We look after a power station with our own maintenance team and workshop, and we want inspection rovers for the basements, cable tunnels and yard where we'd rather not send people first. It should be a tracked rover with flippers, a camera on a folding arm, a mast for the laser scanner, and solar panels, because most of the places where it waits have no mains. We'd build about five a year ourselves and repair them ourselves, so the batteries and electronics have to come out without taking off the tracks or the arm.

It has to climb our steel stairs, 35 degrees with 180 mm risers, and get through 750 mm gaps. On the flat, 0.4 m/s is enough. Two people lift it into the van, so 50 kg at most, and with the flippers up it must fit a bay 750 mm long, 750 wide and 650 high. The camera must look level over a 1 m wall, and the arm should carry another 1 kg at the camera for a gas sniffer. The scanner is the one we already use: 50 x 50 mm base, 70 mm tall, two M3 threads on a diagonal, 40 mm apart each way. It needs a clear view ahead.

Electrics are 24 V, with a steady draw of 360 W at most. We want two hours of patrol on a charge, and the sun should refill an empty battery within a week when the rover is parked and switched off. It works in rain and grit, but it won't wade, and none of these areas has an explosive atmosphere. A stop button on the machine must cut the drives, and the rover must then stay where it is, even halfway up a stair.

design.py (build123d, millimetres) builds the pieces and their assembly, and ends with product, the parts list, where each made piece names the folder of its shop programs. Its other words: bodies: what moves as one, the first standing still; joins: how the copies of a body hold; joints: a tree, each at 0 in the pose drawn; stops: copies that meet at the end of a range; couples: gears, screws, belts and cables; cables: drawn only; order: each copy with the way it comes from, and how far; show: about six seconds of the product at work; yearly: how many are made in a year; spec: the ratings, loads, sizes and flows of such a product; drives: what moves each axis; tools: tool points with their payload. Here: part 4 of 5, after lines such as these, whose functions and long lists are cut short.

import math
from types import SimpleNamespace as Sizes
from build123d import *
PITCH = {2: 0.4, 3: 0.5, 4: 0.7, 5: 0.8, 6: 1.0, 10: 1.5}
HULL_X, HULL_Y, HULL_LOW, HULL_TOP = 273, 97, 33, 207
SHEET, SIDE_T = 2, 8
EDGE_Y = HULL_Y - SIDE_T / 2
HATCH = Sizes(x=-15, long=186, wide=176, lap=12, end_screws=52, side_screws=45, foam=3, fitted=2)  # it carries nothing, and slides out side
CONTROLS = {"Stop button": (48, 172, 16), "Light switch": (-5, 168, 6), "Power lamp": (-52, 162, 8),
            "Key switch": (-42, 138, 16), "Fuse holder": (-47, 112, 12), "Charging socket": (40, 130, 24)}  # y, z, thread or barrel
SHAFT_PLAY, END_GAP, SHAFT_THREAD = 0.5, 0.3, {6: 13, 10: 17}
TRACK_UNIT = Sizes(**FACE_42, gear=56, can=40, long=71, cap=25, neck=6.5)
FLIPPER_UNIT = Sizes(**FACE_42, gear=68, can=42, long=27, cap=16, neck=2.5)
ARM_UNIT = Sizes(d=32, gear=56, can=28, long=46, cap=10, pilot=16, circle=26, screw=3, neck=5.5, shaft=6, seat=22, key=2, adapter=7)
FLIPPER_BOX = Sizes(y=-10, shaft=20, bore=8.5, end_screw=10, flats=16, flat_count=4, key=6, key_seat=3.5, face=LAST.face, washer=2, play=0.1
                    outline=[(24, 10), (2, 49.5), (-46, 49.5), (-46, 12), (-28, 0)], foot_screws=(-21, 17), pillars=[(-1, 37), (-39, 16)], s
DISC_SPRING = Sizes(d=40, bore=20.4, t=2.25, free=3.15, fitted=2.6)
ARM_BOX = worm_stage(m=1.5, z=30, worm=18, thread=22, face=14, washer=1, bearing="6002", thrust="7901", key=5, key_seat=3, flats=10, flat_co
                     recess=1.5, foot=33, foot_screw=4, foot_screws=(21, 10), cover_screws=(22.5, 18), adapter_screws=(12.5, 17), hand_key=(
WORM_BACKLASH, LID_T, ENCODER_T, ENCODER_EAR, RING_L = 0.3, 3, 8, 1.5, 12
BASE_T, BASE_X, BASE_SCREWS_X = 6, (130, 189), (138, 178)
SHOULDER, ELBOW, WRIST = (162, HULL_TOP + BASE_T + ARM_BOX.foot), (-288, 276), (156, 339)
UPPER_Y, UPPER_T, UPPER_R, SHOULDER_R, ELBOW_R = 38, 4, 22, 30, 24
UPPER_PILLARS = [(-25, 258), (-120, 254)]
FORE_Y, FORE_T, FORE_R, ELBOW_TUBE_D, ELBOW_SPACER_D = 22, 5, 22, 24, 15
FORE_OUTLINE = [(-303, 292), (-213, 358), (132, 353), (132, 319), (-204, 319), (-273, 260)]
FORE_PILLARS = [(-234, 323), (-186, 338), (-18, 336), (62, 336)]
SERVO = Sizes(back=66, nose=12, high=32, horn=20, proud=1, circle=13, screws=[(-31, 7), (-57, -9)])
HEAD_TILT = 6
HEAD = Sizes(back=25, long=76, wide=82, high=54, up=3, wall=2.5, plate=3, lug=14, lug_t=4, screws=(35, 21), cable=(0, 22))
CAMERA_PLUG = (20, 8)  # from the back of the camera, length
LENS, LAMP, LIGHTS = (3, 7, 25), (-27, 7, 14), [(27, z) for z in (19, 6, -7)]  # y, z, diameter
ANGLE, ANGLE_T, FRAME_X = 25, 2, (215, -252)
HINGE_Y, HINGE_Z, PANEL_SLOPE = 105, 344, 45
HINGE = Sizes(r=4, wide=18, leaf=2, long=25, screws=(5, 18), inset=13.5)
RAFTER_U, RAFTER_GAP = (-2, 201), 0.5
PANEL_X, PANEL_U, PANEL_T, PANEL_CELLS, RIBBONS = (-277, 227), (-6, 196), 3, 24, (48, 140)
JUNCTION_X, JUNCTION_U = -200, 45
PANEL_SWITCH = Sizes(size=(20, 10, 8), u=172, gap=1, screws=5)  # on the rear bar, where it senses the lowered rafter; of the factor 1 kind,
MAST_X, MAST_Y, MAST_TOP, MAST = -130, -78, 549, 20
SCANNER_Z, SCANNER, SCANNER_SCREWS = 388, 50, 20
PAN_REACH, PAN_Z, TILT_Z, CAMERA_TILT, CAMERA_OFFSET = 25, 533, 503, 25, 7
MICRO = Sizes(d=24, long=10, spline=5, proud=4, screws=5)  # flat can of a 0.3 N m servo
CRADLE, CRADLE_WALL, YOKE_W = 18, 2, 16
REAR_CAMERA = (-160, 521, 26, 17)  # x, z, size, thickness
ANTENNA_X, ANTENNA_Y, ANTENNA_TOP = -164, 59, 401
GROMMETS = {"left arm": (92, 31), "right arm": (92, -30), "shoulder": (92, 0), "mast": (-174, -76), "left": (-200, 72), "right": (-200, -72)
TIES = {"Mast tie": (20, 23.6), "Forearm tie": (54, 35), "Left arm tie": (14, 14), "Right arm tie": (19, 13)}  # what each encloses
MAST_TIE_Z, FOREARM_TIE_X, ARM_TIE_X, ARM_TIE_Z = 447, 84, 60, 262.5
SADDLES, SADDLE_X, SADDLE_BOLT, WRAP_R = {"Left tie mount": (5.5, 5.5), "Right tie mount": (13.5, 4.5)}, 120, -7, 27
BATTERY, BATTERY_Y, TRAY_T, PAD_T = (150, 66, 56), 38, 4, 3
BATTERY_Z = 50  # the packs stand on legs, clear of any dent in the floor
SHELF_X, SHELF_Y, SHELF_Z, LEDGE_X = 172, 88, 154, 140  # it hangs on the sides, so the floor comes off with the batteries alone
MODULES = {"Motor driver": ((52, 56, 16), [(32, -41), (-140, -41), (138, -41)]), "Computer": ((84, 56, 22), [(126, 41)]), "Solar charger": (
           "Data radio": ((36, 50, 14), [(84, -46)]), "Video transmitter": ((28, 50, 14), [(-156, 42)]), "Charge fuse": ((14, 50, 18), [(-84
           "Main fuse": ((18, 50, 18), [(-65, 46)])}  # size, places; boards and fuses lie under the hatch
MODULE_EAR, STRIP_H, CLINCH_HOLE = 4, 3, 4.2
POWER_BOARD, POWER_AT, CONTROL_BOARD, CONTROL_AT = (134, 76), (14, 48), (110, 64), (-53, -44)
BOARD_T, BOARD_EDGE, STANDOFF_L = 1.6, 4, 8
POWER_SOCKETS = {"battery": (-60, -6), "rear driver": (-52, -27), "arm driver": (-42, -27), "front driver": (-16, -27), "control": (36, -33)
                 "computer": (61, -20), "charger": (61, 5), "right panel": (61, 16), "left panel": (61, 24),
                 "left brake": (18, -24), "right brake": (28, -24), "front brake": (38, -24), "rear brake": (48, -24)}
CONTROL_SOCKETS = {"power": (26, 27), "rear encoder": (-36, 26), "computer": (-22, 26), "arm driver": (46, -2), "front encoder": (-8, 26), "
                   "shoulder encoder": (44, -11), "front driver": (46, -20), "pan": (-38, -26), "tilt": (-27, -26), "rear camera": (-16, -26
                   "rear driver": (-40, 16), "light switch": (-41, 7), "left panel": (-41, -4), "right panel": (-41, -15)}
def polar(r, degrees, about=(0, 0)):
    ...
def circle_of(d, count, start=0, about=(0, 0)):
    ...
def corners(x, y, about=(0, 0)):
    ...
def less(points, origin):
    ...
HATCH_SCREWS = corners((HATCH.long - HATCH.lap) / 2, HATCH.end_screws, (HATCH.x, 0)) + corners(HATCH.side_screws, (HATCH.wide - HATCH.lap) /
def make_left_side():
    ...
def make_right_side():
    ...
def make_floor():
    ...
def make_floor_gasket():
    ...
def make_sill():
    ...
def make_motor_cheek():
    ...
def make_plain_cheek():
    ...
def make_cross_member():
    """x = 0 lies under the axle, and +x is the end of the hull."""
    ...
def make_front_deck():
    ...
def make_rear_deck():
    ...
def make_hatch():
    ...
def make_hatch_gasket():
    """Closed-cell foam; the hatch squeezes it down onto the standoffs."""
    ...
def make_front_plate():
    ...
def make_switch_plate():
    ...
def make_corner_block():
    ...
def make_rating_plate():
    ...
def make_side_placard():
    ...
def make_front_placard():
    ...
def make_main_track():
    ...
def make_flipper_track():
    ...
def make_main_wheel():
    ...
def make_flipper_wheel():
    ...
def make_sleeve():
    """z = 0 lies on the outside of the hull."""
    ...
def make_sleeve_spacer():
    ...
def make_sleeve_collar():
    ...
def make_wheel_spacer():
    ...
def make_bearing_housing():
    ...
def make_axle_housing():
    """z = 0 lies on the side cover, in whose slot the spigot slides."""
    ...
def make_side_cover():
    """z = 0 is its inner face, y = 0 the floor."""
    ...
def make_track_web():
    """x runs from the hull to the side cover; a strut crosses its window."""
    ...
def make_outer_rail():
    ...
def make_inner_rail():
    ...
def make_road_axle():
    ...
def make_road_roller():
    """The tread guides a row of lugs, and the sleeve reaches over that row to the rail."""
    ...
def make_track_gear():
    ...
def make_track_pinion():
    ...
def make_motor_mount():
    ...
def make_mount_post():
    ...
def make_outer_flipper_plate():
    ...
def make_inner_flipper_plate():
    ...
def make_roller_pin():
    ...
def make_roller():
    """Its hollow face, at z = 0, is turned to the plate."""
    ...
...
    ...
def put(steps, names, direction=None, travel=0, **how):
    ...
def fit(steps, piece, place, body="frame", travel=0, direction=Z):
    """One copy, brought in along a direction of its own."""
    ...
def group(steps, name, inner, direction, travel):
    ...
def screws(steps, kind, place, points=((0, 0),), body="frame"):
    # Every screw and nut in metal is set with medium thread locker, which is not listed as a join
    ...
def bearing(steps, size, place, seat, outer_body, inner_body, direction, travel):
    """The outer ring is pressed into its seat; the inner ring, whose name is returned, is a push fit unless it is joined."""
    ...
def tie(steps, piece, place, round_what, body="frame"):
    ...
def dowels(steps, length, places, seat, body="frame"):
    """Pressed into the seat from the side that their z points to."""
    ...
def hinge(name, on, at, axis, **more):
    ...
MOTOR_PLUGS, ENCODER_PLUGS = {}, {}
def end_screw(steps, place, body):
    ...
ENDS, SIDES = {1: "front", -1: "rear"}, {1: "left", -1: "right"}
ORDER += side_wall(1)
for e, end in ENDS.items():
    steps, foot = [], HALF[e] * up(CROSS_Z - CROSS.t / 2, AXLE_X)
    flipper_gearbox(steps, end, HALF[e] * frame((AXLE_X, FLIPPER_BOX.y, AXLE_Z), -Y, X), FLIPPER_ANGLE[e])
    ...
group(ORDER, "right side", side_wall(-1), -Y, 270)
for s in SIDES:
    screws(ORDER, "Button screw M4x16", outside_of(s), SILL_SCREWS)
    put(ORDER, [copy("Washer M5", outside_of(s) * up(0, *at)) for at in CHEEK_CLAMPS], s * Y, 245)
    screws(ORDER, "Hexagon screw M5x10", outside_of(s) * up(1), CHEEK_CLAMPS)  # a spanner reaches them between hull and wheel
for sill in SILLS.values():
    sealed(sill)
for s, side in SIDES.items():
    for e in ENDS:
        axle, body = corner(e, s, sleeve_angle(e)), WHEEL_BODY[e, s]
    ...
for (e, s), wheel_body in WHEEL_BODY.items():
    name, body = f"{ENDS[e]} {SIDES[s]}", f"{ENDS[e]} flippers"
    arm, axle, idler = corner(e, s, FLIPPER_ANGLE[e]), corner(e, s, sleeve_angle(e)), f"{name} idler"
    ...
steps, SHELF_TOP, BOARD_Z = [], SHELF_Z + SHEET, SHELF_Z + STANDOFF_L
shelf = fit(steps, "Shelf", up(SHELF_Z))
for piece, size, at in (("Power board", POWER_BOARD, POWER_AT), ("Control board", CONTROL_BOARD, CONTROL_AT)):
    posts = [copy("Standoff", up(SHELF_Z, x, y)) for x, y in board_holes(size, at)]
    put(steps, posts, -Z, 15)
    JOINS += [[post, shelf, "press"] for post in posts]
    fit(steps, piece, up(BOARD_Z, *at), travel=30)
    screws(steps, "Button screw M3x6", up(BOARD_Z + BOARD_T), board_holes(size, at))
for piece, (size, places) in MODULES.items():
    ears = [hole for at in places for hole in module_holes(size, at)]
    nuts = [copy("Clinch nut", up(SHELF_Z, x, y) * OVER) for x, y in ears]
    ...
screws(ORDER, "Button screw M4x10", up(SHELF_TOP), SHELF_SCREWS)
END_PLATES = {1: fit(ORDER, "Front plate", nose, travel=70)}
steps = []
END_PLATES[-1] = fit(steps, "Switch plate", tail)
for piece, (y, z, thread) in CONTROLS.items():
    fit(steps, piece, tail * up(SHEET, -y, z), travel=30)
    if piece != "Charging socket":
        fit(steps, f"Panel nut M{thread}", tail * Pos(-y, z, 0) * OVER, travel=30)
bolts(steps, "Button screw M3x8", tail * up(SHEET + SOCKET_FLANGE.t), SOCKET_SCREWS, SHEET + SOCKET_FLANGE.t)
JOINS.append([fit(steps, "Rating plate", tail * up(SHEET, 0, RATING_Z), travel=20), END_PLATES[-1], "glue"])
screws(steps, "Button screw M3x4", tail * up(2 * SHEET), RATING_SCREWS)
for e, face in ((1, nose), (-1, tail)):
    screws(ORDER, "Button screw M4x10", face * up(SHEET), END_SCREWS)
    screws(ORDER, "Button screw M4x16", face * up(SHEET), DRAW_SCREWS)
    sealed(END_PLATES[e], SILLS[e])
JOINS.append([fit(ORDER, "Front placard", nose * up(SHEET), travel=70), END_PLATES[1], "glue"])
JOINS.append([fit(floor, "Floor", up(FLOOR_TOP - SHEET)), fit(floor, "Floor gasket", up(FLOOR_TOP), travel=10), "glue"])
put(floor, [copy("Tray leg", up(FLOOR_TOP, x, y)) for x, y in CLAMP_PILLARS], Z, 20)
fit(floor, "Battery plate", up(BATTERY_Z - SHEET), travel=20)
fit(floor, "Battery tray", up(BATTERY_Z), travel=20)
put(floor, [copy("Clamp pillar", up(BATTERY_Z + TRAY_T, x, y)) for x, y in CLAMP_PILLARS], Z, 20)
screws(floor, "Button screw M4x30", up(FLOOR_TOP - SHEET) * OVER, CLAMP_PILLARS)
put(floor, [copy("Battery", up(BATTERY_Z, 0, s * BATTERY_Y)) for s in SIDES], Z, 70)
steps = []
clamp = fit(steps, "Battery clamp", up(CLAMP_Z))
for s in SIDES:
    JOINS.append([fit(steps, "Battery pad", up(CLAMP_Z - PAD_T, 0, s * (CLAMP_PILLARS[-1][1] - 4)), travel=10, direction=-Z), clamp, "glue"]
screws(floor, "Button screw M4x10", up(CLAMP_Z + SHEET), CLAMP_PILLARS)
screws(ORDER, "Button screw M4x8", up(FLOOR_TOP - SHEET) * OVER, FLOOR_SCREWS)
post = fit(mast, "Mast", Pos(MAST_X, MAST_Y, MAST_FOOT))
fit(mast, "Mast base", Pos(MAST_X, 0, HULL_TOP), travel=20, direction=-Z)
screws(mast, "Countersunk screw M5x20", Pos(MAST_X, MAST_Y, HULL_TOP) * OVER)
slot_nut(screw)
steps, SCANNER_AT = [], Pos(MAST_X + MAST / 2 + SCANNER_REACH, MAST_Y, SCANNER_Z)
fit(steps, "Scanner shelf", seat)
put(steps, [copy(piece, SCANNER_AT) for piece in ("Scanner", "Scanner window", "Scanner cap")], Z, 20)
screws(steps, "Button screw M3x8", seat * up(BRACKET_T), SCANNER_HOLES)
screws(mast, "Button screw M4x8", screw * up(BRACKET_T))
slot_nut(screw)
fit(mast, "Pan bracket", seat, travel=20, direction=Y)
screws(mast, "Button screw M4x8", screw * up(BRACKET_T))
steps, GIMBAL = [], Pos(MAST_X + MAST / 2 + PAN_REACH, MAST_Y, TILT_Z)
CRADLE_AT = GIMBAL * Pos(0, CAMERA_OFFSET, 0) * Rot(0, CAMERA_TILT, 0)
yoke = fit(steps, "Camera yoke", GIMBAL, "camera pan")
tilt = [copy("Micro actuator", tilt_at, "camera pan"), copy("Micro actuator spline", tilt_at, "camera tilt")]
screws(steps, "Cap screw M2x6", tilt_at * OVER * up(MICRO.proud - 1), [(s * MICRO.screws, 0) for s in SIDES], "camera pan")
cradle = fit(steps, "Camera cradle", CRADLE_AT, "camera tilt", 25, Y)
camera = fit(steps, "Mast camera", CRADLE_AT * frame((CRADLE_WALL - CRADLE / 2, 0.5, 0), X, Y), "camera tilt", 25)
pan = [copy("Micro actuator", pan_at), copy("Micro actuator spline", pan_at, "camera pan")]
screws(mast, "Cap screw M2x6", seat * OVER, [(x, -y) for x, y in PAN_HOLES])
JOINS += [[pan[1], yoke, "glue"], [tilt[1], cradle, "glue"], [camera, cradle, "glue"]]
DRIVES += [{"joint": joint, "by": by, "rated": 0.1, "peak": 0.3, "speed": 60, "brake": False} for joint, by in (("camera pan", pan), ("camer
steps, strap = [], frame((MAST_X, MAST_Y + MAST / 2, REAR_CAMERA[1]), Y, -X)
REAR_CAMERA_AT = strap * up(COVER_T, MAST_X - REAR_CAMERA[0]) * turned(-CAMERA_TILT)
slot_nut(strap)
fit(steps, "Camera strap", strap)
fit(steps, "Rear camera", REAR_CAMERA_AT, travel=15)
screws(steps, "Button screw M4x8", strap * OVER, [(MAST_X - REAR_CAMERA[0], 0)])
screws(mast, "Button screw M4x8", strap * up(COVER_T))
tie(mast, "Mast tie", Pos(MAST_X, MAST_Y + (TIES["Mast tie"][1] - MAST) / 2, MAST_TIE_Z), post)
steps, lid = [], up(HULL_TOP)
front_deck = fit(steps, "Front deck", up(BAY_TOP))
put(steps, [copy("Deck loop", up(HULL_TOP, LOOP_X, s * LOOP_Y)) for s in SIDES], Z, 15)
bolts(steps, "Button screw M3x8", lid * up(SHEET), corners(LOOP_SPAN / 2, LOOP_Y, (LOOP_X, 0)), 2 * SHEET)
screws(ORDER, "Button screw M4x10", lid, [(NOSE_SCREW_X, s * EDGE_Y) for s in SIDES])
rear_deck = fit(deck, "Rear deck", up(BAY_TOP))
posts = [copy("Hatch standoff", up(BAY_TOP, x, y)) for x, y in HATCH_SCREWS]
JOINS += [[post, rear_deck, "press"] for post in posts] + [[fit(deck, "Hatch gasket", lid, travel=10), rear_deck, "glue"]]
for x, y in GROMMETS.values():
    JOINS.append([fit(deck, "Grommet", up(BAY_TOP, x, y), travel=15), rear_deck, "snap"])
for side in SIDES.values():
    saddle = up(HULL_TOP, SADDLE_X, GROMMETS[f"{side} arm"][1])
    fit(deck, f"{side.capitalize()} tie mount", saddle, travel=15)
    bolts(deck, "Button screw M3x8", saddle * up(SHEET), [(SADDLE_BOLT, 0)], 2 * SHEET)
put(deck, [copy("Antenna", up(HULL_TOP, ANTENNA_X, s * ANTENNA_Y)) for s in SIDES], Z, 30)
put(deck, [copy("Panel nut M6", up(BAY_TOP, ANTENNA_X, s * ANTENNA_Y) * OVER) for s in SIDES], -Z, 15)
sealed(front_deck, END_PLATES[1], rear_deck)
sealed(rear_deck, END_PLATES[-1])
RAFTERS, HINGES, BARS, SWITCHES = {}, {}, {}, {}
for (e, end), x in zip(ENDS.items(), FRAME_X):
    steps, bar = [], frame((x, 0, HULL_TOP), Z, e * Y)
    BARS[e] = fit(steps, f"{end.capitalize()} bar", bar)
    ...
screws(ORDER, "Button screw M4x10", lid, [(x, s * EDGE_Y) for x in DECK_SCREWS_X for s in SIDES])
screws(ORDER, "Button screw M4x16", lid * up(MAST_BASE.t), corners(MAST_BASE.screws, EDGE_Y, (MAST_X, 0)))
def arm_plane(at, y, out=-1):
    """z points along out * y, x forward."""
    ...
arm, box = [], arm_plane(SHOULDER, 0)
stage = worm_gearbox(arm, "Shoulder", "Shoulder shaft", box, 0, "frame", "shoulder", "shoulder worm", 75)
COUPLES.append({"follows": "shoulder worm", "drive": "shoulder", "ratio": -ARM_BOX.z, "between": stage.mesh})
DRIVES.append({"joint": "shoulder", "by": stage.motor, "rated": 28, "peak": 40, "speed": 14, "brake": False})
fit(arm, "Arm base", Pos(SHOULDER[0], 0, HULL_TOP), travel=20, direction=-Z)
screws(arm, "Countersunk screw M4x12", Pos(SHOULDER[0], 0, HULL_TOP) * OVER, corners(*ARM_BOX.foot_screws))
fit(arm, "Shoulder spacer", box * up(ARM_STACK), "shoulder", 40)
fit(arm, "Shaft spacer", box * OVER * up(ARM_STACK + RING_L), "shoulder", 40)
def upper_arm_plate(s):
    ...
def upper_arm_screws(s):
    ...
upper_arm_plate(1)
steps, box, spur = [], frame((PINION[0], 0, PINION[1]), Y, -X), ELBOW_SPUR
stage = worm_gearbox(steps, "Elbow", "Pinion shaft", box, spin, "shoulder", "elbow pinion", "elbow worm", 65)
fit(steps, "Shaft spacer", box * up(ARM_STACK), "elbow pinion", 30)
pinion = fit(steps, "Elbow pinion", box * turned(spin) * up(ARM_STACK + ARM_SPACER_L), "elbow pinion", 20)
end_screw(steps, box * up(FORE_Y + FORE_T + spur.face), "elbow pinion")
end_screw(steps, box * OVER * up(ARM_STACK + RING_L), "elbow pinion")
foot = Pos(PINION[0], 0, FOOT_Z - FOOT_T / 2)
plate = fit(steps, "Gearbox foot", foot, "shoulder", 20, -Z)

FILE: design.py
dowels(steps, 12, [frame((x, s * (UPPER_Y + UPPER_T - 12), z), s * Y, X) for x, z in FOOT_DOWELS for s in SIDES], plate, "shoulder")
screws(steps, "Countersunk screw M4x14", foot * OVER, corners(*ARM_BOX.foot_screws), "shoulder")
group(arm, "elbow drive", steps, -Y, 40)
put(arm, [copy("Upper arm pillar", arm_plane(at, UPPER_Y), "shoulder") for at in UPPER_PILLARS], -Y, 30)
upper_arm_screws(1)
upper_arm_plate(-1)
upper_arm_screws(-1)

# Arm: forearm and head
fore, WRIST_AT = [], arm_plane(WRIST, 0)


def forearm_plate(s):
    steps, place = [], arm_plane(ELBOW, s * FORE_Y + (s > 0) * FORE_T)
    bearing(steps, "6801", place, fit(steps, "Forearm plate", place, "elbow"), "elbow", "shoulder", Z, 15)
    group(fore, f"{SIDES[s]} forearm plate", steps, s * Y, 20)
    face = arm_plane((0, 0), s * (FORE_Y + FORE_T), s)
    screws(fore, "Button screw M4x12", face, [(x, -s * z) for x, z in FORE_PILLARS], "elbow")
    screws(fore, "Button screw M3x12", face, [(x, -s * z) for x, z in SERVO_SCREWS], "elbow")


servo = [copy("Wrist servo", WRIST_AT, "elbow"), copy("Wrist servo horn", WRIST_AT * turned(-HEAD_TILT), "head tilt")]
put(fore, servo)
put(fore, [copy("Forearm pillar", arm_plane(at, FORE_Y), "elbow") for at in FORE_PILLARS], Z, 30)
forearm_plate(1)
fit(fore, "Elbow tube", arm_plane(ELBOW, 0), "shoulder", 30)
forearm_plate(-1)
tie(fore, "Forearm tie", frame((FOREARM_TIE_X, 0, FORE_OUTLINE[3][1] + TIES["Forearm tie"][1] / 2), X, Y), "Forearm plate-1", "elbow")
gear_at = arm_plane(ELBOW, FORE_Y + FORE_T, 1)
gear = fit(fore, "Elbow gear", gear_at, "elbow", 15)
screws(fore, "Countersunk screw M4x12", gear_at * up(spur.face), circle_of(spur.circle, 4), "elbow")
for s in SIDES:
    fit(fore, "Elbow spacer", arm_plane(ELBOW, s * (FORE_Y + FORE_T), s), "shoulder", 20)
HEAD_AT = Pos(WRIST[0], 0, WRIST[1]) * Rot(0, HEAD_TILT, 0)
steps, shell, mouth = [], [], HEAD_AT * frame((HEAD.back + HEAD.plate, 0, 0), X, Y)
fit(steps, "Head back", HEAD_AT, "head tilt")
fit(steps, "Head camera", mouth * Pos(LENS[0], LENS[1], 0), "head tilt", 20)
behind = mouth * up(-HEAD.plate) * Rot(0, 180, 0)
screws(steps, "Button screw M3x8", behind, [(-y, z) for y, z in CAMERA_SCREWS], "head tilt")
box_name, window = fit(shell, "Head shell", HEAD_AT, "head tilt"), mouth * up(HEAD.long - HEAD.plate - HEAD.wall)
for piece, (y, z) in [("Head lamp", LAMP[:2])] + [("Head light", at) for at in LIGHTS]:
    JOINS.append([fit(shell, piece, window * Pos(y, z, 0), "head tilt", 85, -Z), box_name, "glue"])
group(steps, "head shell", shell, way(mouth), 80)
screws(steps, "Tapping screw 2.9x13", behind, [(-y, z) for y, z in HEAD_SCREWS], "head tilt")
group(fore, "head", steps, X, 40)
for s in SIDES:
    screws(fore, "Button screw M3x10", HEAD_AT * frame((0, s * (LUG_Y + HEAD.lug_t), 0), s * Y, X), circle_of(SERVO.circle, 3), "head tilt")
group(arm, "forearm", fore, (-math.cos(math.radians(spur.drop)), 0, math.sin(math.radians(spur.drop))), 200)
fit(arm, "Elbow axle", arm_plane(ELBOW, UPPER_Y + UPPER_T - END_GAP), "shoulder", 95)
for s in SIDES:
    end_screw(arm, arm_plane(ELBOW, s * (UPPER_Y + UPPER_T), s), "shoulder")
hinge("head tilt", "elbow", WRIST_AT.position, -Y, range=[-90, 90], after={"elbow": 120})
COUPLES += [{"follows": "elbow pinion", "drive": "elbow", "ratio": spur.gear / spur.pinion, "between": [pinion, gear]},
            {"follows": "elbow worm", "drive": "elbow pinion", "ratio": ARM_BOX.z, "between": stage.mesh}]
DRIVES += [{"joint": "elbow", "by": stage.motor, "rated": 20, "peak": 30, "speed": 18, "brake": False},
           {"joint": "head tilt", "by": servo, "rated": 2, "peak": 6, "speed": 120, "brake": False}]
group(ORDER, "arm", arm, Z, 350)
screws(ORDER, "Button screw M4x16", lid * up(BASE_T), [(x, s * EDGE_Y) for x in BASE_SCREWS_X for s in SIDES])

# Hatch: it goes on when every lead has been plugged in through its opening
put(ORDER, [copy("Hatch", lid * up(HATCH.fitted))], path=[[0, 0, 4], [0, 190, 0]])
screws(ORDER, "Button screw M3x6", lid * up(HATCH.fitted + SHEET), HATCH_SCREWS)

# Solar panels; their leads hang ready, and plug into the junction boxes
# A raised panel lies in the flippers' sweep. Unless both panel switches report their rafter down, the controller keeps each flipper pair
# between 90 degrees below level and 40 above, and holds a pair that stands outside that; a broken lead reads as a raised panel
PANEL_AT = {}
for s, side in SIDES.items():
    body, pivot = f"{side} panel", frame((sum(PANEL_X) / 2, s * HINGE_Y, HINGE_Z), s * X, s * Y)
    face = PANEL_AT[s] = pivot * turned(-PANEL_SLOPE) * frame((sum(PANEL_U) / 2, HINGE.r + ANGLE_T, 0), Y, Z)
    panel = copy("Solar panel", face, body)
    ribbons = [copy("Bus ribbon", face * up(PANEL_T, 0, y), body) for y in RIBBON_Y]
    put(ORDER, [panel, *ribbons], way(face), 60)
    JOINS += [[panel, other, "glue"] for other in (RAFTERS[1, s], RAFTERS[-1, s], *ribbons)]
    for e, x in zip(ENDS, FRAME_X):
        middle = x + e * (ANGLE_T + RAFTER_GAP - ANGLE / 2) - sum(PANEL_X) / 2
        clip = fit(ORDER, "Panel clip", face * up(PANEL_T + ANGLE_T, s * middle, PANEL_W / 2 + ANGLE_T) * OVER, body, 20, -Z)
        JOINS += [[clip, other, "glue"] for other in (panel, RAFTERS[e, s])]
    hinge(body, "frame", pivot.position, way(pivot), range=[0, PANEL_SLOPE], holds_by=HINGES[1, s])
    STOPS += [{"joint": body, "at": 0, "between": [RAFTERS[1, s], BARS[1]]}, {"joint": body, "at": PANEL_SLOPE, "between": HINGES[1, s]}]

# ---------------------------------------------------------------- cables
#
# Rails
#   battery   two 25.9 V 7 Ah packs in parallel, 20 A each, through the 40 A main fuse to the power board; 6 mm2 single cores, with a plug at the packs and slack to lower the floor
#   logic     from the power board out through the 5 A panel fuse and the key switch, and back: converters, relay coils and brakes
#   drives    battery rail through two 30 A relays, after a precharge: 19 A at peak through one (rear and arm drivers, wrist servo), 13 A through the other (front driver)
#   run       feeds those relays' coils and the brakes, from a relay that holds itself through the stop button and the control board's watchdog;
#             once it has dropped, only a new start command pulls it in again
#   12 V 2 A  converter on the power board: computer, video transmitter, head camera, lamp and lights, panel switches
#   5 V 2 A   converter on the power board: control board, encoders, mast servos and cameras; the computer's USB ports feed scanner and radio
#   solar     two 18 V 0.7 A panels, through blocking diodes on the power board to the charger, and from there, like the charging socket, through the 5 A charge fuse to the packs
# Loads and inputs
#   left track and front flipper motors   front driver, limited to 9 A and 4 A, which give their peak torques; 5 mm cables with the motors' encoder lines
#   right track and rear flipper motors   rear driver, likewise
#   their four brakes                     spring-applied, 24 V 0.25 A each: power board, from the run rail; 3 mm cables
#   shoulder and elbow motors             arm driver, limited to 3 A and 2 A; their worms lock themselves, so they have no brakes
#   four joint encoders                   control board, SPI; 4 mm cables; they read the shafts, so a slipped clutch loses no position
#   wrist servo                           control board, 1 A from the drives' rail and the RS-485 bus; one white cable
#   head camera, lamp and lights          control board, 12 V, video input and lamp switch; the other white cable
#   mast servos and cameras               control board, pulse outputs and video inputs; 2.5 mm cables
#   stop button, power lamp               power board, which reports the button and the run rail to the control board
#   light switch, two panel switches      control board

BEND = 3.6  # radius, in diameters
BLACK, RED, GREY, WHITE = "black rubber", "red plastic", "grey plastic", "white plastic"
DRIVERS = dict(zip(("arm", "rear", "front"), MODULES["Motor driver"][1]))
LOW_RUN, MID_RUN, HIGH_RUN = 188, 194, 200  # heights between the shelf and the deck
LOOM_Y, ELBOW_LOOP = -32.5, 32
CABLES = []


def cable(d, finish, *route):
    """A route is corners, which are rounded, and names of the body that the next ones are on; a pair is a point with its own heading."""
    body, stations = "frame", []
    for item in route:
        if isinstance(item, str):
            body = item
        else:
            stations.append((body, *map(Vector, item)) if isinstance(item, list) else (body, Vector(item), None))
    legs = [b[1] - a[1] for a, b in zip(stations, stations[1:])]
    ways = [leg.normalized() for leg in legs]
    backs = [0] + [max(2, BEND * d * math.tan(math.radians(a.get_angle(b)) / 2)) if heading is None else 0 for a, b, (_, _, heading) in zip(ways, ways[1:], stations[1:])] + [0]
    room = [leg.length / max(a + b, leg.length) for leg, a, b in zip(legs, backs, backs[1:])]  # two bends share a short leg
    through = []
    for k, (body, at, heading) in enumerate(stations):
        if backs[k]:
            back = backs[k] * min(room[k - 1:k + 1])
            through += [(body, at - ways[k - 1] * back, ways[k - 1]), (body, at + ways[k] * back, ways[k])]
        else:
            through.append((body, at, (ways[max(k - 1, 0)] if heading is None else heading).normalized()))
    through = [b for a, b in zip([None] + through, through) if a is None or (b[1] - a[1]).length > 3]
    CABLES.append({"d": d, "finish": finish, "through": [[body, [round(v, 2) for v in at], [round(v, 4) for v in heading]] for body, at, heading in through]})


def level(at, z):
    return (*tuple(at)[:2], z)


def arch(d, finish, a, b, z):
    """Up from one plug, across, and down to another."""
    cable(d, finish, a, level(a, z), level(b, z), b)


def power(name, y=0):
    return (POWER_AT[0] + POWER_SOCKETS[name][0], POWER_AT[1] + POWER_SOCKETS[name][1] + y, BOARD_Z + BOARD_T)


def control(name):
    return (CONTROL_AT[0] + CONTROL_SOCKETS[name][0], CONTROL_AT[1] + CONTROL_SOCKETS[name][1], BOARD_Z + BOARD_T)


def terminal(name, x, y=0):
    size, (at, *_) = MODULES.get(name) or (MODULES["Motor driver"][0], [DRIVERS[name]])
    return (at[0] + x, at[1] + y, SHELF_TOP + size[2] + STRIP_H)


def behind_plate(name, x=0, y=0):
    return (CONTROL_DEPTH[name] + x - HULL_X, CONTROLS[name][0] + y, CONTROLS[name][1])


def over_motor(name, z, y=0):
    """From a control on the rear plate, up behind the flipper motor."""
    return behind_plate(name, y=y), behind_plate(name, 13, y), level(behind_plate(name, 13, y), z)


def motor_plug(rotor, m, z=0):
    return (MOTOR_PLUGS[rotor] * Pos(0, m.can / 2 + 1, z - m.gear - m.long - m.cap / 2)).position


def encoder_plug(body, g):
    return (ENCODER_PLUGS[body] * Pos(0, -g.shaft / 2 - 14, ENCODER_T / 2 + 0.5)).position


def grommet(name, z, x=0, y=0):
    return (GROMMETS[name][0] + x, GROMMETS[name][1] + y, z)


# Battery, switches and charging
PACK_X, PACK_TOP, PLUS_Z, MINUS_Z, UNDER_SHELF = BATTERY[0] / 2, BATTERY_Z + BATTERY[2], BATTERY_Z + 40, BATTERY_Z + 25, SHELF_Z - 20
for finish, z in ((RED, PLUS_Z), (BLACK, MINUS_Z)):
    cable(5, finish, (PACK_X, BATTERY_Y, z), (PACK_X + 20, BATTERY_Y, z), (PACK_X + 20, -BATTERY_Y, z), (PACK_X, -BATTERY_Y, z))
main_in, main_out = terminal("Main fuse", -3, -3), terminal("Main fuse", -3, 3)
for finish, s, z, x, end in ((RED, -1, PLUS_Z, -100, main_in), (BLACK, 1, MINUS_Z, -45, power("battery", -3.6))):
    cable(5, finish, (-PACK_X, s * 44, z), (-135 + s * 6, s * 44, z), (-135 + s * 6, -s * 55, UNDER_SHELF - 10), (x, -s * 55, UNDER_SHELF), (x, 0, UNDER_SHELF), (x, 0, MID_RUN), level(end, MID_RUN), end)
cable(5, RED, main_out, level(main_out, HIGH_RUN), (-75, 5, HIGH_RUN), (-36, 5, HIGH_RUN), level(power("battery", 3.6), HIGH_RUN), power("battery", 3.6))
for name, y, x in (("Fuse holder", -3, -2), ("Key switch", 3, 2)):
    pin = Vector(power("key")) + X * x
    cable(3, RED, *over_motor(name, MID_RUN, y), level(pin, MID_RUN), pin)
cable(3, RED, behind_plate("Fuse holder", y=2), behind_plate("Fuse holder", 13, 2), behind_plate("Key switch", 13, -3), behind_plate("Key switch", y=-3))
charge_in, charge_out = terminal("Charge fuse", 0, -3), terminal("Charge fuse", 0, 3)
cable(4, BLACK, *over_motor("Charging socket", MID_RUN, 1), level(charge_in, MID_RUN), charge_in)
arch(4, BLACK, terminal("Solar charger", -12), charge_in, HIGH_RUN)
cable(4, BLACK, charge_out, level(charge_out, MID_RUN), (-20, 0, MID_RUN), (-20, 0, UNDER_SHELF), (90, -20, UNDER_SHELF), (90, 20, UNDER_SHELF), (-14, 20, UNDER_SHELF), (-14, 20, PACK_TOP))
arch(4, BLACK, power("charger"), terminal("Solar charger", 12), MID_RUN)
for name, socket_at in (("Stop button", power("stop")), ("Power lamp", power("lamp")), ("Light switch", control("light switch"))):
    cable(3, GREY, *over_motor(name, MID_RUN), level(socket_at, MID_RUN), socket_at)
for s, side in SIDES.items():
    start = (PANEL_AT[s] * Pos(s * (JUNCTION_X - sum(PANEL_X) / 2), JUNCTION_U - sum(PANEL_U) / 2 - 12, -5)).position
    cable(4, BLACK, f"{side} panel", [start, (0, -s, 1)], "frame", [grommet(side, HINGE_Z - 40), -Z], grommet(side, LOW_RUN), level(power(f"{side} panel"), LOW_RUN), power(f"{side} panel"))
    back, socket_at = (SWITCHES[s] * up(PANEL_SWITCH.size[2])).position, control(f"{side} panel")
    cable(2.5, BLACK, back, (GROMMETS[side][0] - 4, back.Y, back.Z), grommet(side, back.Z, -4), grommet(side, MID_RUN - 2, -4), level(socket_at, MID_RUN - 2), socket_at)

# On the shelf
for (name, x), z in zip((("arm", -19), ("rear", 19), ("front", -19)), (HIGH_RUN, MID_RUN, HIGH_RUN)):
    arch(5, RED, power(f"{name} driver"), terminal(name, x), z)
    arch(3, GREY, control(f"{name} driver"), terminal(name, x / 3), LOW_RUN)
arch(5, BLACK, power("control"), control("power"), MID_RUN)
arch(4, BLACK, power("computer"), terminal("Computer", -32), HIGH_RUN)
arch(3, GREY, control("computer"), terminal("Computer", 10), MID_RUN)
arch(3, GREY, terminal("Data radio", 9), terminal("Computer", -20), HIGH_RUN)
arch(3, GREY, control("video"), terminal("Video transmitter", 6), LOW_RUN)
for s, module in ((-1, "Data radio"), (1, "Video transmitter")):
    arch(2.5, BLACK, (ANTENNA_X, s * ANTENNA_Y, HULL_TOP - 10), terminal(module, -6), LOW_RUN - 2)

# Tracks and flippers
for e, end in ENDS.items():
    for d, z, track_end, flipper_end in ((5, 3, terminal(end, e * 19), terminal(end, e * 6)), (3, -3, power(f"{SIDES[e]} brake"), power(f"{end} brake"))):
        plug = motor_plug(f"{SIDES[e]} pinion", TRACK_UNIT, z)
        gap = (e * (SHELF_X + 8), plug.Y)
        cable(d, BLACK, plug, plug + Z * 12, level(gap, UNDER_SHELF), level(gap, MID_RUN), level(track_end, MID_RUN), track_end)
        arch(d, BLACK, motor_plug(f"{end} flipper pinion", FLIPPER_UNIT, z), flipper_end, MID_RUN + 2)
    plug, socket_at = encoder_plug(f"{end} flippers", FLIPPER_BOX), control(f"{end} encoder")
    aside = plug + Vector(0, e * 8, 20)
    cable(4, GREY, plug, aside, level(aside, LOW_RUN), level(socket_at, LOW_RUN), socket_at)

# Arm: each cable is wound half a turn round the joints that it passes, and slackens as they open
shoulder_motor, elbow_motor = motor_plug("shoulder worm", ARM_UNIT), motor_plug("elbow worm", ARM_UNIT)
shoulder_encoder, elbow_encoder = encoder_plug("shoulder", ARM_BOX), encoder_plug("elbow pinion", ARM_BOX)
WRAP_LOW, WRAP_HIGH = SHOULDER[1] - WRAP_R, SHOULDER[1] + WRAP_R


def round_shoulder(hole, y):
    x, z = polar(WRAP_R, 30, SHOULDER)
    return [(GROMMETS[hole][0], y, LOW_RUN), (GROMMETS[hole][0], y, WRAP_LOW), [(SHOULDER[0] - 20, y, WRAP_LOW), X], "shoulder", [(x, y, z), (-1, 0, math.sqrt(3))], [(SHOULDER[0], y, WRAP_HIGH), -X]]


cable(5, BLACK, shoulder_motor, level(shoulder_motor, 232), grommet("shoulder", 232, 0, -3), grommet("shoulder", MID_RUN - 3, 0, -3), level(terminal("arm", 19), MID_RUN - 3), terminal("arm", 19))
cable(4, GREY, shoulder_encoder, level(shoulder_encoder, 284), (GROMMETS["shoulder"][0], shoulder_encoder.Y, 284), (GROMMETS["shoulder"][0], shoulder_encoder.Y, 255), grommet("shoulder", 225, 0, 3),
      grommet("shoulder", LOW_RUN, 0, 3), level(control("shoulder encoder"), LOW_RUN), control("shoulder encoder"))
y = GROMMETS["left arm"][1]
cable(5, BLACK, terminal("arm", 6), level(terminal("arm", 6), MID_RUN), *round_shoulder("left arm", y),
      (0, y + 1, WRAP_HIGH), (-45, y + 1, elbow_motor.Z), (elbow_motor.X, y + 1, elbow_motor.Z), elbow_motor)
y = GROMMETS["right arm"][1] - 4.5
cable(4, GREY, control("elbow encoder"), level(control("elbow encoder"), LOW_RUN), *round_shoulder("right arm", y),
      (0, y, WRAP_HIGH), (-170, elbow_encoder.Y - 2, 293), level(elbow_encoder, 293), elbow_encoder)


def round_elbow(side):
    """One of the two white cables, from its socket to the middle of the forearm."""
    aside, low, (x, z) = 2.2 * side, ELBOW[1] - ELBOW_LOOP - 6, polar(ELBOW_LOOP + 12, 114, ELBOW)
    y, plug = GROMMETS["right arm"][1] + 2.2 + aside, Vector(control("arm")) + X * 4 * side
    return [plug, level(plug, LOW_RUN), *round_shoulder("right arm", y), (-135, y, WRAP_HIGH), (-190, LOOM_Y + aside, low), (-255, LOOM_Y + aside, low), [(ELBOW[0], aside - 22, low + 2), (-2, 1, 0.3)],
            [(ELBOW[0] - ELBOW_LOOP, 2 * aside, ELBOW[1] - 12), (-1, 1.2, 3)], "elbow", [(x, 12 + aside, z), (1, 0, 1)], [(-274, 12 + aside, 332), (4, 0, 1.1)], (-212, 12 + aside, 349), (0, 12 + aside, 349)]


servo_back, lying = WRIST[0] - SERVO.back, WRIST[1] + SERVO.high / 2 + 3
cable(4, WHITE, *round_elbow(-1), (servo_back, 0, 348))
# The head's cable lies in a meander on the servo, which gives it the length to tilt
meander = [[(servo_back + x, y, lying), heading] for x, y, heading in ((-26, 14, X), (-12, 0, -Y), (2, -14, X), (16, 0, Y), (16, 14, Y), (30, 28, X), (44, 14, -Y))]
cable(4, WHITE, *round_elbow(1), *meander, "head tilt", [(HEAD_AT * Pos(HEAD.back, *HEAD.cable)).position, way(HEAD_AT, X)],
      (HEAD_AT * Pos(HEAD.back + HEAD.plate + CAMERA_PLUG[0], *HEAD.cable)).position)
for (y, z), back, lead_y in [(LAMP[:2], 12, -4)] + [(at, 4, 4 + 1.5 * k) for k, at in enumerate(LIGHTS)]:
    x0, x1 = HEAD.back + HEAD.plate + sum(CAMERA_PLUG), HEAD.back + HEAD.long - HEAD.wall - back
    cable(1.2, RED, "head tilt", *[(HEAD_AT * Pos(*at)).position for at in ((x0, lead_y, HEAD.cable[1]), (x0 + 6, lead_y, HEAD.cable[1]), (x0 + 10, y, HEAD.cable[1]), (x1 - 8, y, z), (x1, y, z))])

# Mast
plug = (SCANNER_AT * Pos(0, -SCANNER / 2 - 24, 7)).position
BEHIND_MAST = MAST_X - MAST
cable(4, BLACK, plug, plug - Y * 14, plug + Vector(0, -14, -28), (plug.X, -75, plug.Z - 28), (MAST_X + MAST, -61, 310), (BEHIND_MAST, -62, 250), grommet("mast", 226, 4), grommet("mast", MID_RUN - 4, 4),
      level(terminal("Computer", -8), MID_RUN + 1), terminal("Computer", -8))
TILT_X = GIMBAL.position.X
MAST_LEADS = {
    "rear camera": (-4.5, -1, [(REAR_CAMERA_AT * Pos(x, 0, REAR_CAMERA[3] / 2)).position for x in (-11, -26)]),
    # The mast camera's lead hangs in a loop beside the cradle, which gives it the length to pan
    "mast camera": (-2, 3.5, ["camera tilt", [(CRADLE_AT * Pos(-CRADLE / 2, 0.5, 0)).position, way(CRADLE_AT, -X)],
                              "frame", [(TILT_X - 10, -53, 500), (2, 0, -1)], [(TILT_X - 5, -54, 475), (-1, 0, -2)]]),
    "pan": (1, -4.5, [(TILT_X, MAST_Y + MICRO.d / 2, PAN_Z - 4), (TILT_X, -58, PAN_Z - 4), (-122, -58, 505)]),
    "tilt": (-2, -4.5, ["camera pan", [(TILT_X, MAST_Y - YOKE_Y + 5, TILT_Z - MICRO.d / 2), -Z], "frame", [(TILT_X - 16, -62, 478), (-1, 0.3, -0.3)]])}
for k, (name, (x, y, start)) in enumerate(MAST_LEADS.items()):
    on_face = (MAST_X - 8 + 4 * k, MAST_Y + MAST / 2 + 1.8)
    cable(2.5, BLACK, *start, level(on_face, MAST_TIE_Z + 14), level(on_face, 300), (BEHIND_MAST, on_face[1], 265), grommet("mast", 230, x, y),
          grommet("mast", LOW_RUN + y / 2, x, y), level(control(name), LOW_RUN + y / 2), control(name))


# ---------------------------------------------------------------- pieces

ALU, ALU_SHEET, ALU_PROFILE, ALU_HARD = "aluminium 6061-T6", "aluminium 5052-H32", "aluminium 6063-T6", "aluminium 7075-T6"
ACETAL, GEAR_STEEL, CASE_STEEL, BRIGHT = "acetal (POM)", "alloy steel 42CrMo4", "case-hardening steel 16MnCr5", "aluminium"
DRIVE_MOTOR = "DC motor 24 V 150 W with 126:1 gearhead, encoder and spring-applied brake 0.15 N m, 15 N m (22 peak), 42 mm"
FLIPPER_MOTOR = "flat brushless motor 24 V 70 W with 326:1 gearhead, Hall sensors and spring-applied brake 0.15 N m, 18 N m (28 peak), 42 mm"
SHOULDER_MOTOR = "brushless motor 24 V 40 W with 123:1 gearhead and encoder, 3.5 N m (5 peak), 32 mm"
ELBOW_MOTOR = "DC motor 24 V 20 W with 66:1 gearhead and encoder, 1.2 N m, 32 mm"
WRIST_SERVO, MICRO_SERVO = "bus servo 24 V (32 V at most) 12 W, 6 N m stall", "micro servo 5 V 1 W, 0.3 N m stall"
LASER_SCANNER, LAMINATE, TORQUE_HINGE = "laser scanner 5 V 2.5 W", "solar panel laminate 18 V 12 W", "torque hinge 1 N m with stop"
STANDARDS = {"Button": "ISO7380", "Countersunk": "ISO10642", "Cap": "ISO4762", "Hexagon": "ISO4017", "Tapping": "TAPPING"}


def made(material, finish, *names):
    return {name: {"folder": name.lower().replace(" ", "_"), "material": material, "finish": finish} for name in names}


def unit(name, finish, grams, **more):
    return {"bought": name, "finish": finish, "grams": grams, **more}


def tapped(points, m, z0, z1):
    return [{"male": False, "d": m, "pitch": PITCH[m], "from": [x, y, z0], "to": [x, y, z1]} for x, y in points]


def fine(d, z0, z1, male):
    return {"male": male, "d": d, "pitch": 0.75 if d < 10 else 1, "from": [0, 0, z0], "to": [0, 0, z1]}


PIECES = {
    **made(ALU, BRIGHT, "Left side", "Right side", "Floor", "Sill", "Corner block", "Motor cheek", "Plain cheek", "Cross member", "Side cover", "Track web", "Main wheel", "Wheel spacer",
           "Sleeve spacer", "Sleeve collar", "Axle housing", "Bearing housing", "Motor mount", "Mount post", "Inner flipper plate", "Outer flipper plate", "Tip flange", "Flipper gearbox",
           "Flipper gearbox cover", "Gearbox pillar", "Pinion cap", "Arm gearbox", "Arm gearbox cover", "Arm motor adapter", "Arm base", "Shaft spacer", "Shoulder spacer", "Upper arm plate",
           "Upper arm pillar", "Gearbox foot", "Elbow tube", "Elbow spacer", "Forearm plate", "Forearm pillar", "Camera strap", "Tray leg", "Clamp pillar", "Mast base"),
    **made(ALU_SHEET, BRIGHT, "Front deck", "Hatch", "Rear deck", "Front plate", "Switch plate", "Battery plate", "Battery clamp", "Shelf"),
    **made(ALU_SHEET, "black anodised aluminium", "Rating plate"),
    **made(ALU_PROFILE, BRIGHT, "Front bar", "Rear bar", "Upright a", "Upright b", "Rafter a", "Rafter b", "Panel clip", "Bar brace", "Mast", "Scanner shelf", "Pan bracket"),
    **made(ALU_HARD, BRIGHT, "Sleeve", "Road axle", "Tip cam"),
    **made(ALU_HARD, "black anodised aluminium", "Roller pin"),
    **made(ACETAL, "#e8dcb4 plastic", "Roller"),
    **made(ACETAL, "black plastic", "Flipper wheel", "Idler", "Inner rail", "Outer rail", "Road roller", "Battery tray"),
    **made("rubber EPDM", "black rubber", "Floor gasket"),
    **made("foam", "dark grey foam", "Battery pad", "Hatch gasket"),
    **made("PET", "white plastic", "Side placard", "Front placard"),
    **made(GEAR_STEEL, "blackened steel", "Track gear", "Track pinion", "Elbow pinion", "Flipper hub"),
    **made(GEAR_STEEL, "steel", "Clutch plate", "Arm worm", "Elbow gear"),
    **made(CASE_STEEL, "steel", "Flipper pinion", "Clutch gear", "Layshaft", "Flipper gear"),
    **made("stainless steel 303", "stainless steel", "Idler axle", "Shoulder hub"),
    **made("hardened shaft steel", "steel", "Flipper shaft", "Shoulder shaft", "Pinion shaft", "Elbow axle"),
    **made("PA12", "white plastic", "Head shell", "Head back"),
    **made("PA12", "black plastic", "Camera yoke", "Camera cradle"),
    **made("FR4", "green plastic", "Power board", "Control board"),
    "Main track": unit("endless rubber track on aramid cord, 146 x 1440, lugs at 20 mm pitch", "black rubber", 1250, material="rubber"),
    "Flipper track": unit("endless rubber track on aramid cord, 70 x 980, lugs at 20 mm pitch", "black rubber", 380, material="rubber"),
    "Arm worm wheel": unit("throated worm wheel, module 1.5, 30 teeth, aluminium bronze CuAl10Fe5Ni5, bore 15 with two keyways", "bronze", 155),
    "Needle bearing HK2010": unit("drawn-cup needle bearing HK2010 20x26x10", "steel", 12),
    "Needle bearing HK1210": unit("drawn-cup needle bearing HK1210 12x16x10", "steel", 4.6),
    "Thrust washer": unit("hardened thrust washer 20x28x1", "steel", 2.4),
    "Clutch lining": unit("friction lining for a torque limiter 26x50x1.5", "#504038 plastic", 4),
    "Clutch bush": unit("dry plain bush 20x23x12", "bronze", 9, material="sintered bronze"),
    "Disc spring": unit(f"disc spring DIN 2093 A40, {DISC_SPRING.free} high when free", "blackened steel", 16),
    "Bearing 6806 outer ring": unit("sealed ball bearing 6806-2RS 30x42x7", "steel", 15),
    "Bearing 6806 inner ring": unit("sealed ball bearing 6806-2RS 30x42x7", "steel", 10),
    "Bearing 6804 outer ring": {"bought": "BEARING 6804"},
    "Bearing 6804 inner ring": {"bought": "BEARING 6804"},
    "Bearing 6002 outer ring": {"bought": "BEARING 6002"},
    "Bearing 6002 inner ring": {"bought": "BEARING 6002"},
    "Bearing 6801 outer ring": {"bought": "BEARING 6801"},
    "Bearing 6801 inner ring": {"bought": "BEARING 6801"},
    "Bearing 608 outer ring": {"bought": "BEARING 608"},
    "Bearing 608 inner ring": {"bought": "BEARING 608"},
    "Bearing 7901 outer ring": unit("sealed angular contact ball bearing 7901 12x24x6", "steel", 9),
    "Bearing 7901 inner ring": unit("sealed angular contact ball bearing 7901 12x24x6", "steel", 5),
    "Drive gearhead": unit(DRIVE_MOTOR, "steel", 400, threads=tapped(circle_of(TRACK_UNIT.circle, 4, 45), TRACK_UNIT.screw, 0, -10)),
    "Drive motor": unit(DRIVE_MOTOR, "black paint", 540),
    "Drive motor shaft": unit(DRIVE_MOTOR, "steel", 40),
    "Flipper gearhead": unit(FLIPPER_MOTOR, "steel", 490, threads=tapped(circle_of(FLIPPER_UNIT.circle, 4, 45), FLIPPER_UNIT.screw, 0, -10)),
    "Flipper motor": unit(FLIPPER_MOTOR, "black paint", 215),
    "Flipper motor shaft": unit(FLIPPER_MOTOR, "steel", 35),
    "Shoulder gearhead": unit(SHOULDER_MOTOR, "steel", 180, threads=tapped(circle_of(ARM_UNIT.circle, 4, 45), ARM_UNIT.screw, 0, -10)),
    "Shoulder motor": unit(SHOULDER_MOTOR, "black paint", 170),
    "Shoulder motor shaft": unit(SHOULDER_MOTOR, "steel", 10),
    "Elbow gearhead": unit(ELBOW_MOTOR, "steel", 180, threads=tapped(circle_of(ARM_UNIT.circle, 4, 45), ARM_UNIT.screw, 0, -10)),
    "Elbow motor": unit(ELBOW_MOTOR, "black paint", 135),
    "Elbow motor shaft": unit(ELBOW_MOTOR, "steel", 10),
    "Flipper encoder": unit("absolute magnetic ring encoder 5 V 12 bit, bore 20", "black plastic", 25),
    "Flipper encoder ring": unit("absolute magnetic ring encoder 5 V 12 bit, bore 20", "steel", 10),
    "Support washer 20": unit("bearing spacer washer 20x23x2", "steel", 2.0),
    "Arm encoder": unit("absolute magnetic ring encoder 5 V 12 bit, bore 15", "black plastic", 20),
    "Arm encoder ring": unit("absolute magnetic ring encoder 5 V 12 bit, bore 15", "steel", 7),
    "Support washer 15": unit("bearing spacer washer 15x19x1", "steel", 0.8),
    "Key 6x6x22": unit("parallel key DIN 6885 B 6x6x22", "steel", 6.2),
    "Key 5x5x14": unit("parallel key DIN 6885 B 5x5x14", "steel", 2.6),
    "Key 6x4x12": unit("parallel key DIN 6885 A 6x4x12", "steel", 2.1),
    "Key 6x4x18": unit("parallel key DIN 6885 A 6x4x18", "steel", 3.2),
    "Key 6x4x36": unit("parallel key DIN 6885 A 6x4x36", "steel", 6.3),
    "Circlip": unit("circlip DIN 471 30x1.5", "blackened steel", 3.3, material="spring steel", flexible=True),
    "Sleeve shim": unit("shim DIN 988 30x42x0.5", "steel", 2.6),
    "Arm worm shim": unit("shim DIN 988 17x24x0.3", "steel", 0.6),
    "Dowel 4x8": unit("hardened dowel pin ISO 8734 4x8 m6", "steel", 0.8),
    "Dowel 4x12": {"bought": "ISO2338 4x12"},
    "Dowel 4x16": unit("hardened dowel pin ISO 8734 4x16 m6", "steel", 1.6),
    "Clinch nut": {"bought": "CLINCH M3"},
    "Clinch stud": {"bought": "STUD M4x8"},
    "Mast tie": unit("cable tie 3.5 x 200", "white plastic", 0.7, material="PA6", flexible=True),
    "Forearm tie": unit("cable tie 3.5 x 200", "white plastic", 0.7, material="PA6", flexible=True),
    "Left arm tie": unit("cable tie 3.5 x 200", "white plastic", 0.7, material="PA6", flexible=True),
    "Right arm tie": unit("cable tie 3.5 x 200", "white plastic", 0.7, material="PA6", flexible=True),
    "Left tie mount": unit("screw-down cable tie mount M3, with its tie", "black plastic", 1, material="PA6"),
    "Right tie mount": unit("screw-down cable tie mount M3, with its tie", "black plastic", 1, material="PA6"),
    "Shaft bush": unit("flanged sintered bronze bush 20x23x11.5", "bronze", 11, material="sintered bronze"),
    "Large washer M6": unit("washer DIN 9021 M6", "blackened steel", 2.8),
    "Washer M4": {"bought": "ISO7089 M4"},
    "Washer M5": {"bought": "ISO7089 M5"},
    "Washer M10": {"bought": "ISO7089 M10", "finish": "blackened steel"},
    "Thick washer M10": unit("hardened washer DIN 6340 M10", "blackened steel", 16),
    "Nut M3": {"bought": "ISO4032 M3"},
    "Nut M4": {"bought": "ISO4032 M4"},
    "Standoff": {"bought": "STANDOFF M3x8"},
    "Hatch standoff": {"bought": "STANDOFF M3x4"},
    "Slot nut": unit("slot nut M4 for 6 mm slot", "zinc steel", 2, threads=tapped([(0, 0)], 4, 1.2, -4)),
    "Panel nut M6": unit("panel nut M6 fine", "brass", 1, threads=[fine(6, 0, 2.5, False)]),
    "Panel nut M8": unit("panel nut M8 fine", "brass", 2, threads=[fine(8, 0, 2.5, False)]),
    "Panel nut M12": unit("panel nut M12 fine", "brass", 2, threads=[fine(12, 0, 2.5, False)]),
    "Panel nut M16": unit("panel nut M16 fine", "brass", 3, threads=[fine(16, 0, 2.5, False)]),
    "Stop button": unit("emergency stop button, latching, normally closed, 24 V 3 A, M16", "red plastic", 25, threads=[fine(CONTROLS["Stop button"][2], 0, -10, True)]),
    "Light switch": unit("toggle switch 24 V 3 A, M6", "blackened steel", 6, threads=[fine(CONTROLS["Light switch"][2], 0, -10, True)]),
    "Power lamp": unit("LED panel lamp 24 V 10 mA, M8", "#3060ff plastic", 5, threads=[fine(CONTROLS["Power lamp"][2], 0, -10, True)]),
    "Key switch": unit("key switch 32 V 10 A, M16", "chrome", 35, threads=[fine(CONTROLS["Key switch"][2], 0, -10, True)]),
    "Fuse holder": unit("panel fuse holder with fuse 5 A 32 V, M12", "chrome", 12, threads=[fine(CONTROLS["Fuse holder"][2], 0, -10, True)]),
    "Charging socket": unit("round charging socket 32 V 5 A with sealed square flange", "chrome", 40),
    "Antenna": unit("whip antenna with bulkhead socket M6", "black plastic", 18, threads=[fine(6, 0, -10, True)]),
    "Grommet": unit("rubber membrane grommet for a 20 mm hole", "black rubber", 1, material="rubber"),
    "Deck loop": unit("pad eye 46 mm", "blackened steel", 10),
    "Battery": unit("lithium-ion battery pack 25.9 V 7 Ah 20 A with protection board, thermistor and plugs", "#2050a0 plastic", 1000),
    "Motor driver": unit("dual driver for brushed and brushless motors 24 V (32 V at most) 2 x 15 A with current limits and encoder inputs", "black anodised aluminium", 70),
    "Charge fuse": unit("blade fuse holder with fuse 5 A 32 V", "black plastic", 15),
    "Main fuse": unit("bolt-down fuse holder with fuse 40 A 32 V", "black plastic", 25),
    "Panel switch": unit("sealed flush inductive proximity switch 12 V, NPN, factor 1, 2 mm range on all metals", "black plastic", 4, threads=tapped(circle_of(2 * PANEL_SWITCH.screws, 2), 3, 0, PANEL_SWITCH.size[2])),
    "Computer": unit("embedded computer 12 V 8 W", "aluminium", 130),
    "Solar charger": unit("step-up tracking solar charger 29.4 V 2 A", "aluminium", 60),
    "Data radio": unit("radio modem 5 V 1 W", "aluminium", 35),
    "Video transmitter": unit("video transmitter 12 V 3 W", "aluminium", 30),
    "Wrist servo": unit(WRIST_SERVO, "grey plastic", 115, threads=tapped(SERVO.screws, 3, FORE_Y, 0) + tapped(SERVO.screws, 3, -FORE_Y, 0)),
    "Wrist servo horn": unit(WRIST_SERVO, "aluminium", 20, threads=[t for s in SIDES for t in tapped(circle_of(SERVO.circle, 3), 3, s * LUG_Y, 0)]),
    "Head camera": unit("zoom block camera 12 V 2 W", "black plastic", 90, threads=tapped(less(CAMERA_SCREWS, LENS), 3, 0, 8)),
    "Head lamp": unit("LED spot lamp 12 V 1 W", "grey plastic", 6),
    "Head light": unit("infrared LED 5 mm with resistor, 12 V 20 mA", "#502020 plastic", 0.4),
    "Micro actuator": unit(MICRO_SERVO, "black plastic", 11, threads=tapped([(s * MICRO.screws, 0) for s in SIDES], 2, 0, 5)),
    "Micro actuator spline": unit(MICRO_SERVO, "brass", 1),
    "Mast camera": unit("miniature camera module 5 V 0.5 W", "black plastic", 5),
    "Rear camera": unit("cased miniature camera 5 V 0.5 W", "black plastic", 25, threads=tapped([(0, 0)], 4, 0, 8)),
    "Scanner": unit(LASER_SCANNER, "light grey plastic", 120, threads=tapped([(s * SCANNER_SCREWS, s * SCANNER_SCREWS) for s in SIDES], 3, 0, 8)),
    "Scanner window": unit(LASER_SCANNER, "black plastic", 36),
    "Scanner cap": unit(LASER_SCANNER, "aluminium", 4),
    "Hinge leaf": unit(TORQUE_HINGE, "stainless steel", 8),
    "Hinge flap": unit(TORQUE_HINGE, "stainless steel", 8),
    "Solar panel": unit(LAMINATE, "#54566a plastic", 480),
    "Bus ribbon": unit(LAMINATE, "white paint", 3),

    **{name: {"bought": f"{STANDARDS[name.split()[0]]} {name.split()[2]}", "finish": "stainless steel"} for name in PLACES if " screw " in name},
}

if __name__ == "__main__":
    assembly = Compound(children=[
        *copies("Left side", make_left_side()),  # Left side
        *copies("Right side", make_right_side()),  # Right side
        *copies("Corner block", make_corner_block()),  # Corner block
        *copies("Sill", make_sill()),  # Sill
        *copies("Motor cheek", make_motor_cheek()),  # Motor cheek
        *copies("Plain cheek", make_plain_cheek()),  # Plain cheek
        *copies("Cross member", make_cross_member()),  # Cross member
        *copies("Side cover", make_side_cover()),  # Side cover
        *copies("Track web", make_track_web()),  # Track web
        *copies("Main wheel", make_main_wheel()),  # Main wheel
        *copies("Wheel spacer", make_wheel_spacer()),  # Wheel spacer
        *copies("Sleeve spacer", make_sleeve_spacer()),  # Sleeve spacer
        *copies("Sleeve collar", make_sleeve_collar()),  # Sleeve collar
        *copies("Axle housing", make_axle_housing()),  # Axle housing
        *copies("Bearing housing", make_bearing_housing()),  # Bearing housing
        *copies("Motor mount", make_motor_mount()),  # Motor mount
        *copies("Mount post", make_mount_post()),  # Mount post
        *copies("Inner flipper plate", make_inner_flipper_plate()),  # Inner flipper plate
        *copies("Outer flipper plate", make_outer_flipper_plate()),  # Outer flipper plate
        *copies("Tip flange", make_tip_flange()),  # Tip flange
        *copies("Flipper gearbox", make_flipper_gearbox()),  # Flipper gearbox
        *copies("Flipper gearbox cover", make_flipper_gearbox_cover()),  # Flipper gearbox cover
        *copies("Gearbox pillar", make_gearbox_pillar()),  # Gearbox pillar
        *copies("Pinion cap", make_pinion_cap()),  # Pinion cap
        *copies("Arm gearbox", make_arm_gearbox()),  # Arm gearbox
        *copies("Arm gearbox cover", make_arm_gearbox_cover()),  # Arm gearbox cover
        *copies("Arm motor adapter", make_arm_motor_adapter()),  # Arm motor adapter
        *copies("Arm base", make_arm_base()),  # Arm base
        *copies("Shaft spacer", make_shaft_spacer()),  # Shaft spacer
        *copies("Shoulder spacer", make_shoulder_spacer()),  # Shoulder spacer
        *copies("Upper arm plate", make_upper_arm_plate()),  # Upper arm plate
        *copies("Upper arm pillar", make_upper_arm_pillar()),  # Upper arm pillar
        *copies("Gearbox foot", make_gearbox_foot()),  # Gearbox foot
        *copies("Elbow tube", make_elbow_tube()),  # Elbow tube
        *copies("Elbow spacer", make_elbow_spacer()),  # Elbow spacer
        *copies("Forearm plate", make_forearm_plate()),  # Forearm plate
        *copies("Forearm pillar", make_forearm_pillar()),  # Forearm pillar
        *copies("Camera strap", make_camera_strap()),  # Camera strap
        *copies("Tray leg", make_tray_leg()),  # Tray leg
        *copies("Clamp pillar", make_clamp_pillar()),  # Clamp pillar
        *copies("Mast base", make_mast_base()),  # Mast base
        *copies("Floor", make_floor()),  # Floor
        *copies("Front deck", make_front_deck()),  # Front deck
        *copies("Hatch", make_hatch()),  # Hatch
        *copies("Rear deck", make_rear_deck()),  # Rear deck
        *copies("Front plate", make_front_plate()),  # Front plate
        *copies("Switch plate", make_switch_plate()),  # Switch plate
        *copies("Battery plate", make_battery_plate()),  # Battery plate
        *copies("Battery clamp", make_battery_clamp()),  # Battery clamp
        *copies("Shelf", make_shelf()),  # Shelf
        *copies("Rating plate", make_rating_plate()),  # Rating plate
        *copies("Front bar", make_front_bar()),  # Front bar
        *copies("Rear bar", make_rear_bar()),  # Rear bar
        *copies("Upright a", make_upright_a()),  # Upright a
        *copies("Upright b", make_upright_b()),  # Upright b
        *copies("Rafter a", make_rafter_a()),  # Rafter a
        *copies("Rafter b", make_rafter_b()),  # Rafter b
        *copies("Panel clip", make_panel_clip()),  # Panel clip
        *copies("Bar brace", make_bar_brace()),  # Bar brace
        *copies("Mast", make_mast()),  # Mast
        *copies("Scanner shelf", make_scanner_shelf()),  # Scanner shelf
        *copies("Pan bracket", make_pan_bracket()),  # Pan bracket
        *copies("Sleeve", make_sleeve()),  # Sleeve
        *copies("Road axle", make_road_axle()),  # Road axle
        *copies("Tip cam", make_tip_cam()),  # Tip cam
        *copies("Roller pin", make_roller_pin()),  # Roller pin
        *copies("Roller", make_roller()),  # Roller
        *copies("Flipper wheel", make_flipper_wheel()),  # Flipper wheel
        *copies("Idler", make_idler()),  # Idler
        *copies("Inner rail", make_inner_rail()),  # Inner rail
        *copies("Outer rail", make_outer_rail()),  # Outer rail
        *copies("Road roller", make_road_roller()),  # Road roller
        *copies("Battery tray", make_battery_tray()),  # Battery tray
        *copies("Main track", make_main_track()),  # Main track
        *copies("Flipper track", make_flipper_track()),  # Flipper track
        *copies("Battery pad", make_battery_pad()),  # Battery pad
        *copies("Hatch gasket", make_hatch_gasket()),  # Hatch gasket
        *copies("Floor gasket", make_floor_gasket()),  # Floor gasket
        *copies("Side placard", make_side_placard()),  # Side placard
        *copies("Front placard", make_front_placard()),  # Front placard
        *copies("Track gear", make_track_gear()),  # Track gear
        *copies("Track pinion", make_track_pinion()),  # Track pinion
        *copies("Elbow pinion", make_elbow_pinion()),  # Elbow pinion
        *copies("Flipper hub", make_flipper_hub()),  # Flipper hub
        *copies("Clutch plate", make_clutch_plate()),  # Clutch plate
        *copies("Flipper pinion", make_flipper_pinion()),  # Flipper pinion
        *copies("Clutch gear", make_clutch_gear()),  # Clutch gear
        *copies("Layshaft", make_layshaft()),  # Layshaft
        *copies("Flipper gear", make_flipper_gear()),  # Flipper gear
        *copies("Arm worm", make_arm_worm()),  # Arm worm
        *copies("Elbow gear", make_elbow_gear()),  # Elbow gear
        *copies("Idler axle", make_idler_axle()),  # Idler axle
        *copies("Shoulder hub", make_shoulder_hub()),  # Shoulder hub
        *copies("Flipper shaft", make_flipper_shaft()),  # Flipper shaft
        *copies("Shoulder shaft", make_shoulder_shaft()),  # Shoulder shaft
        *copies("Pinion shaft", make_pinion_shaft()),  # Pinion shaft
        *copies("Elbow axle", make_elbow_axle()),  # Elbow axle
        *copies("Arm worm wheel", make_arm_worm_wheel()),  # Arm worm wheel
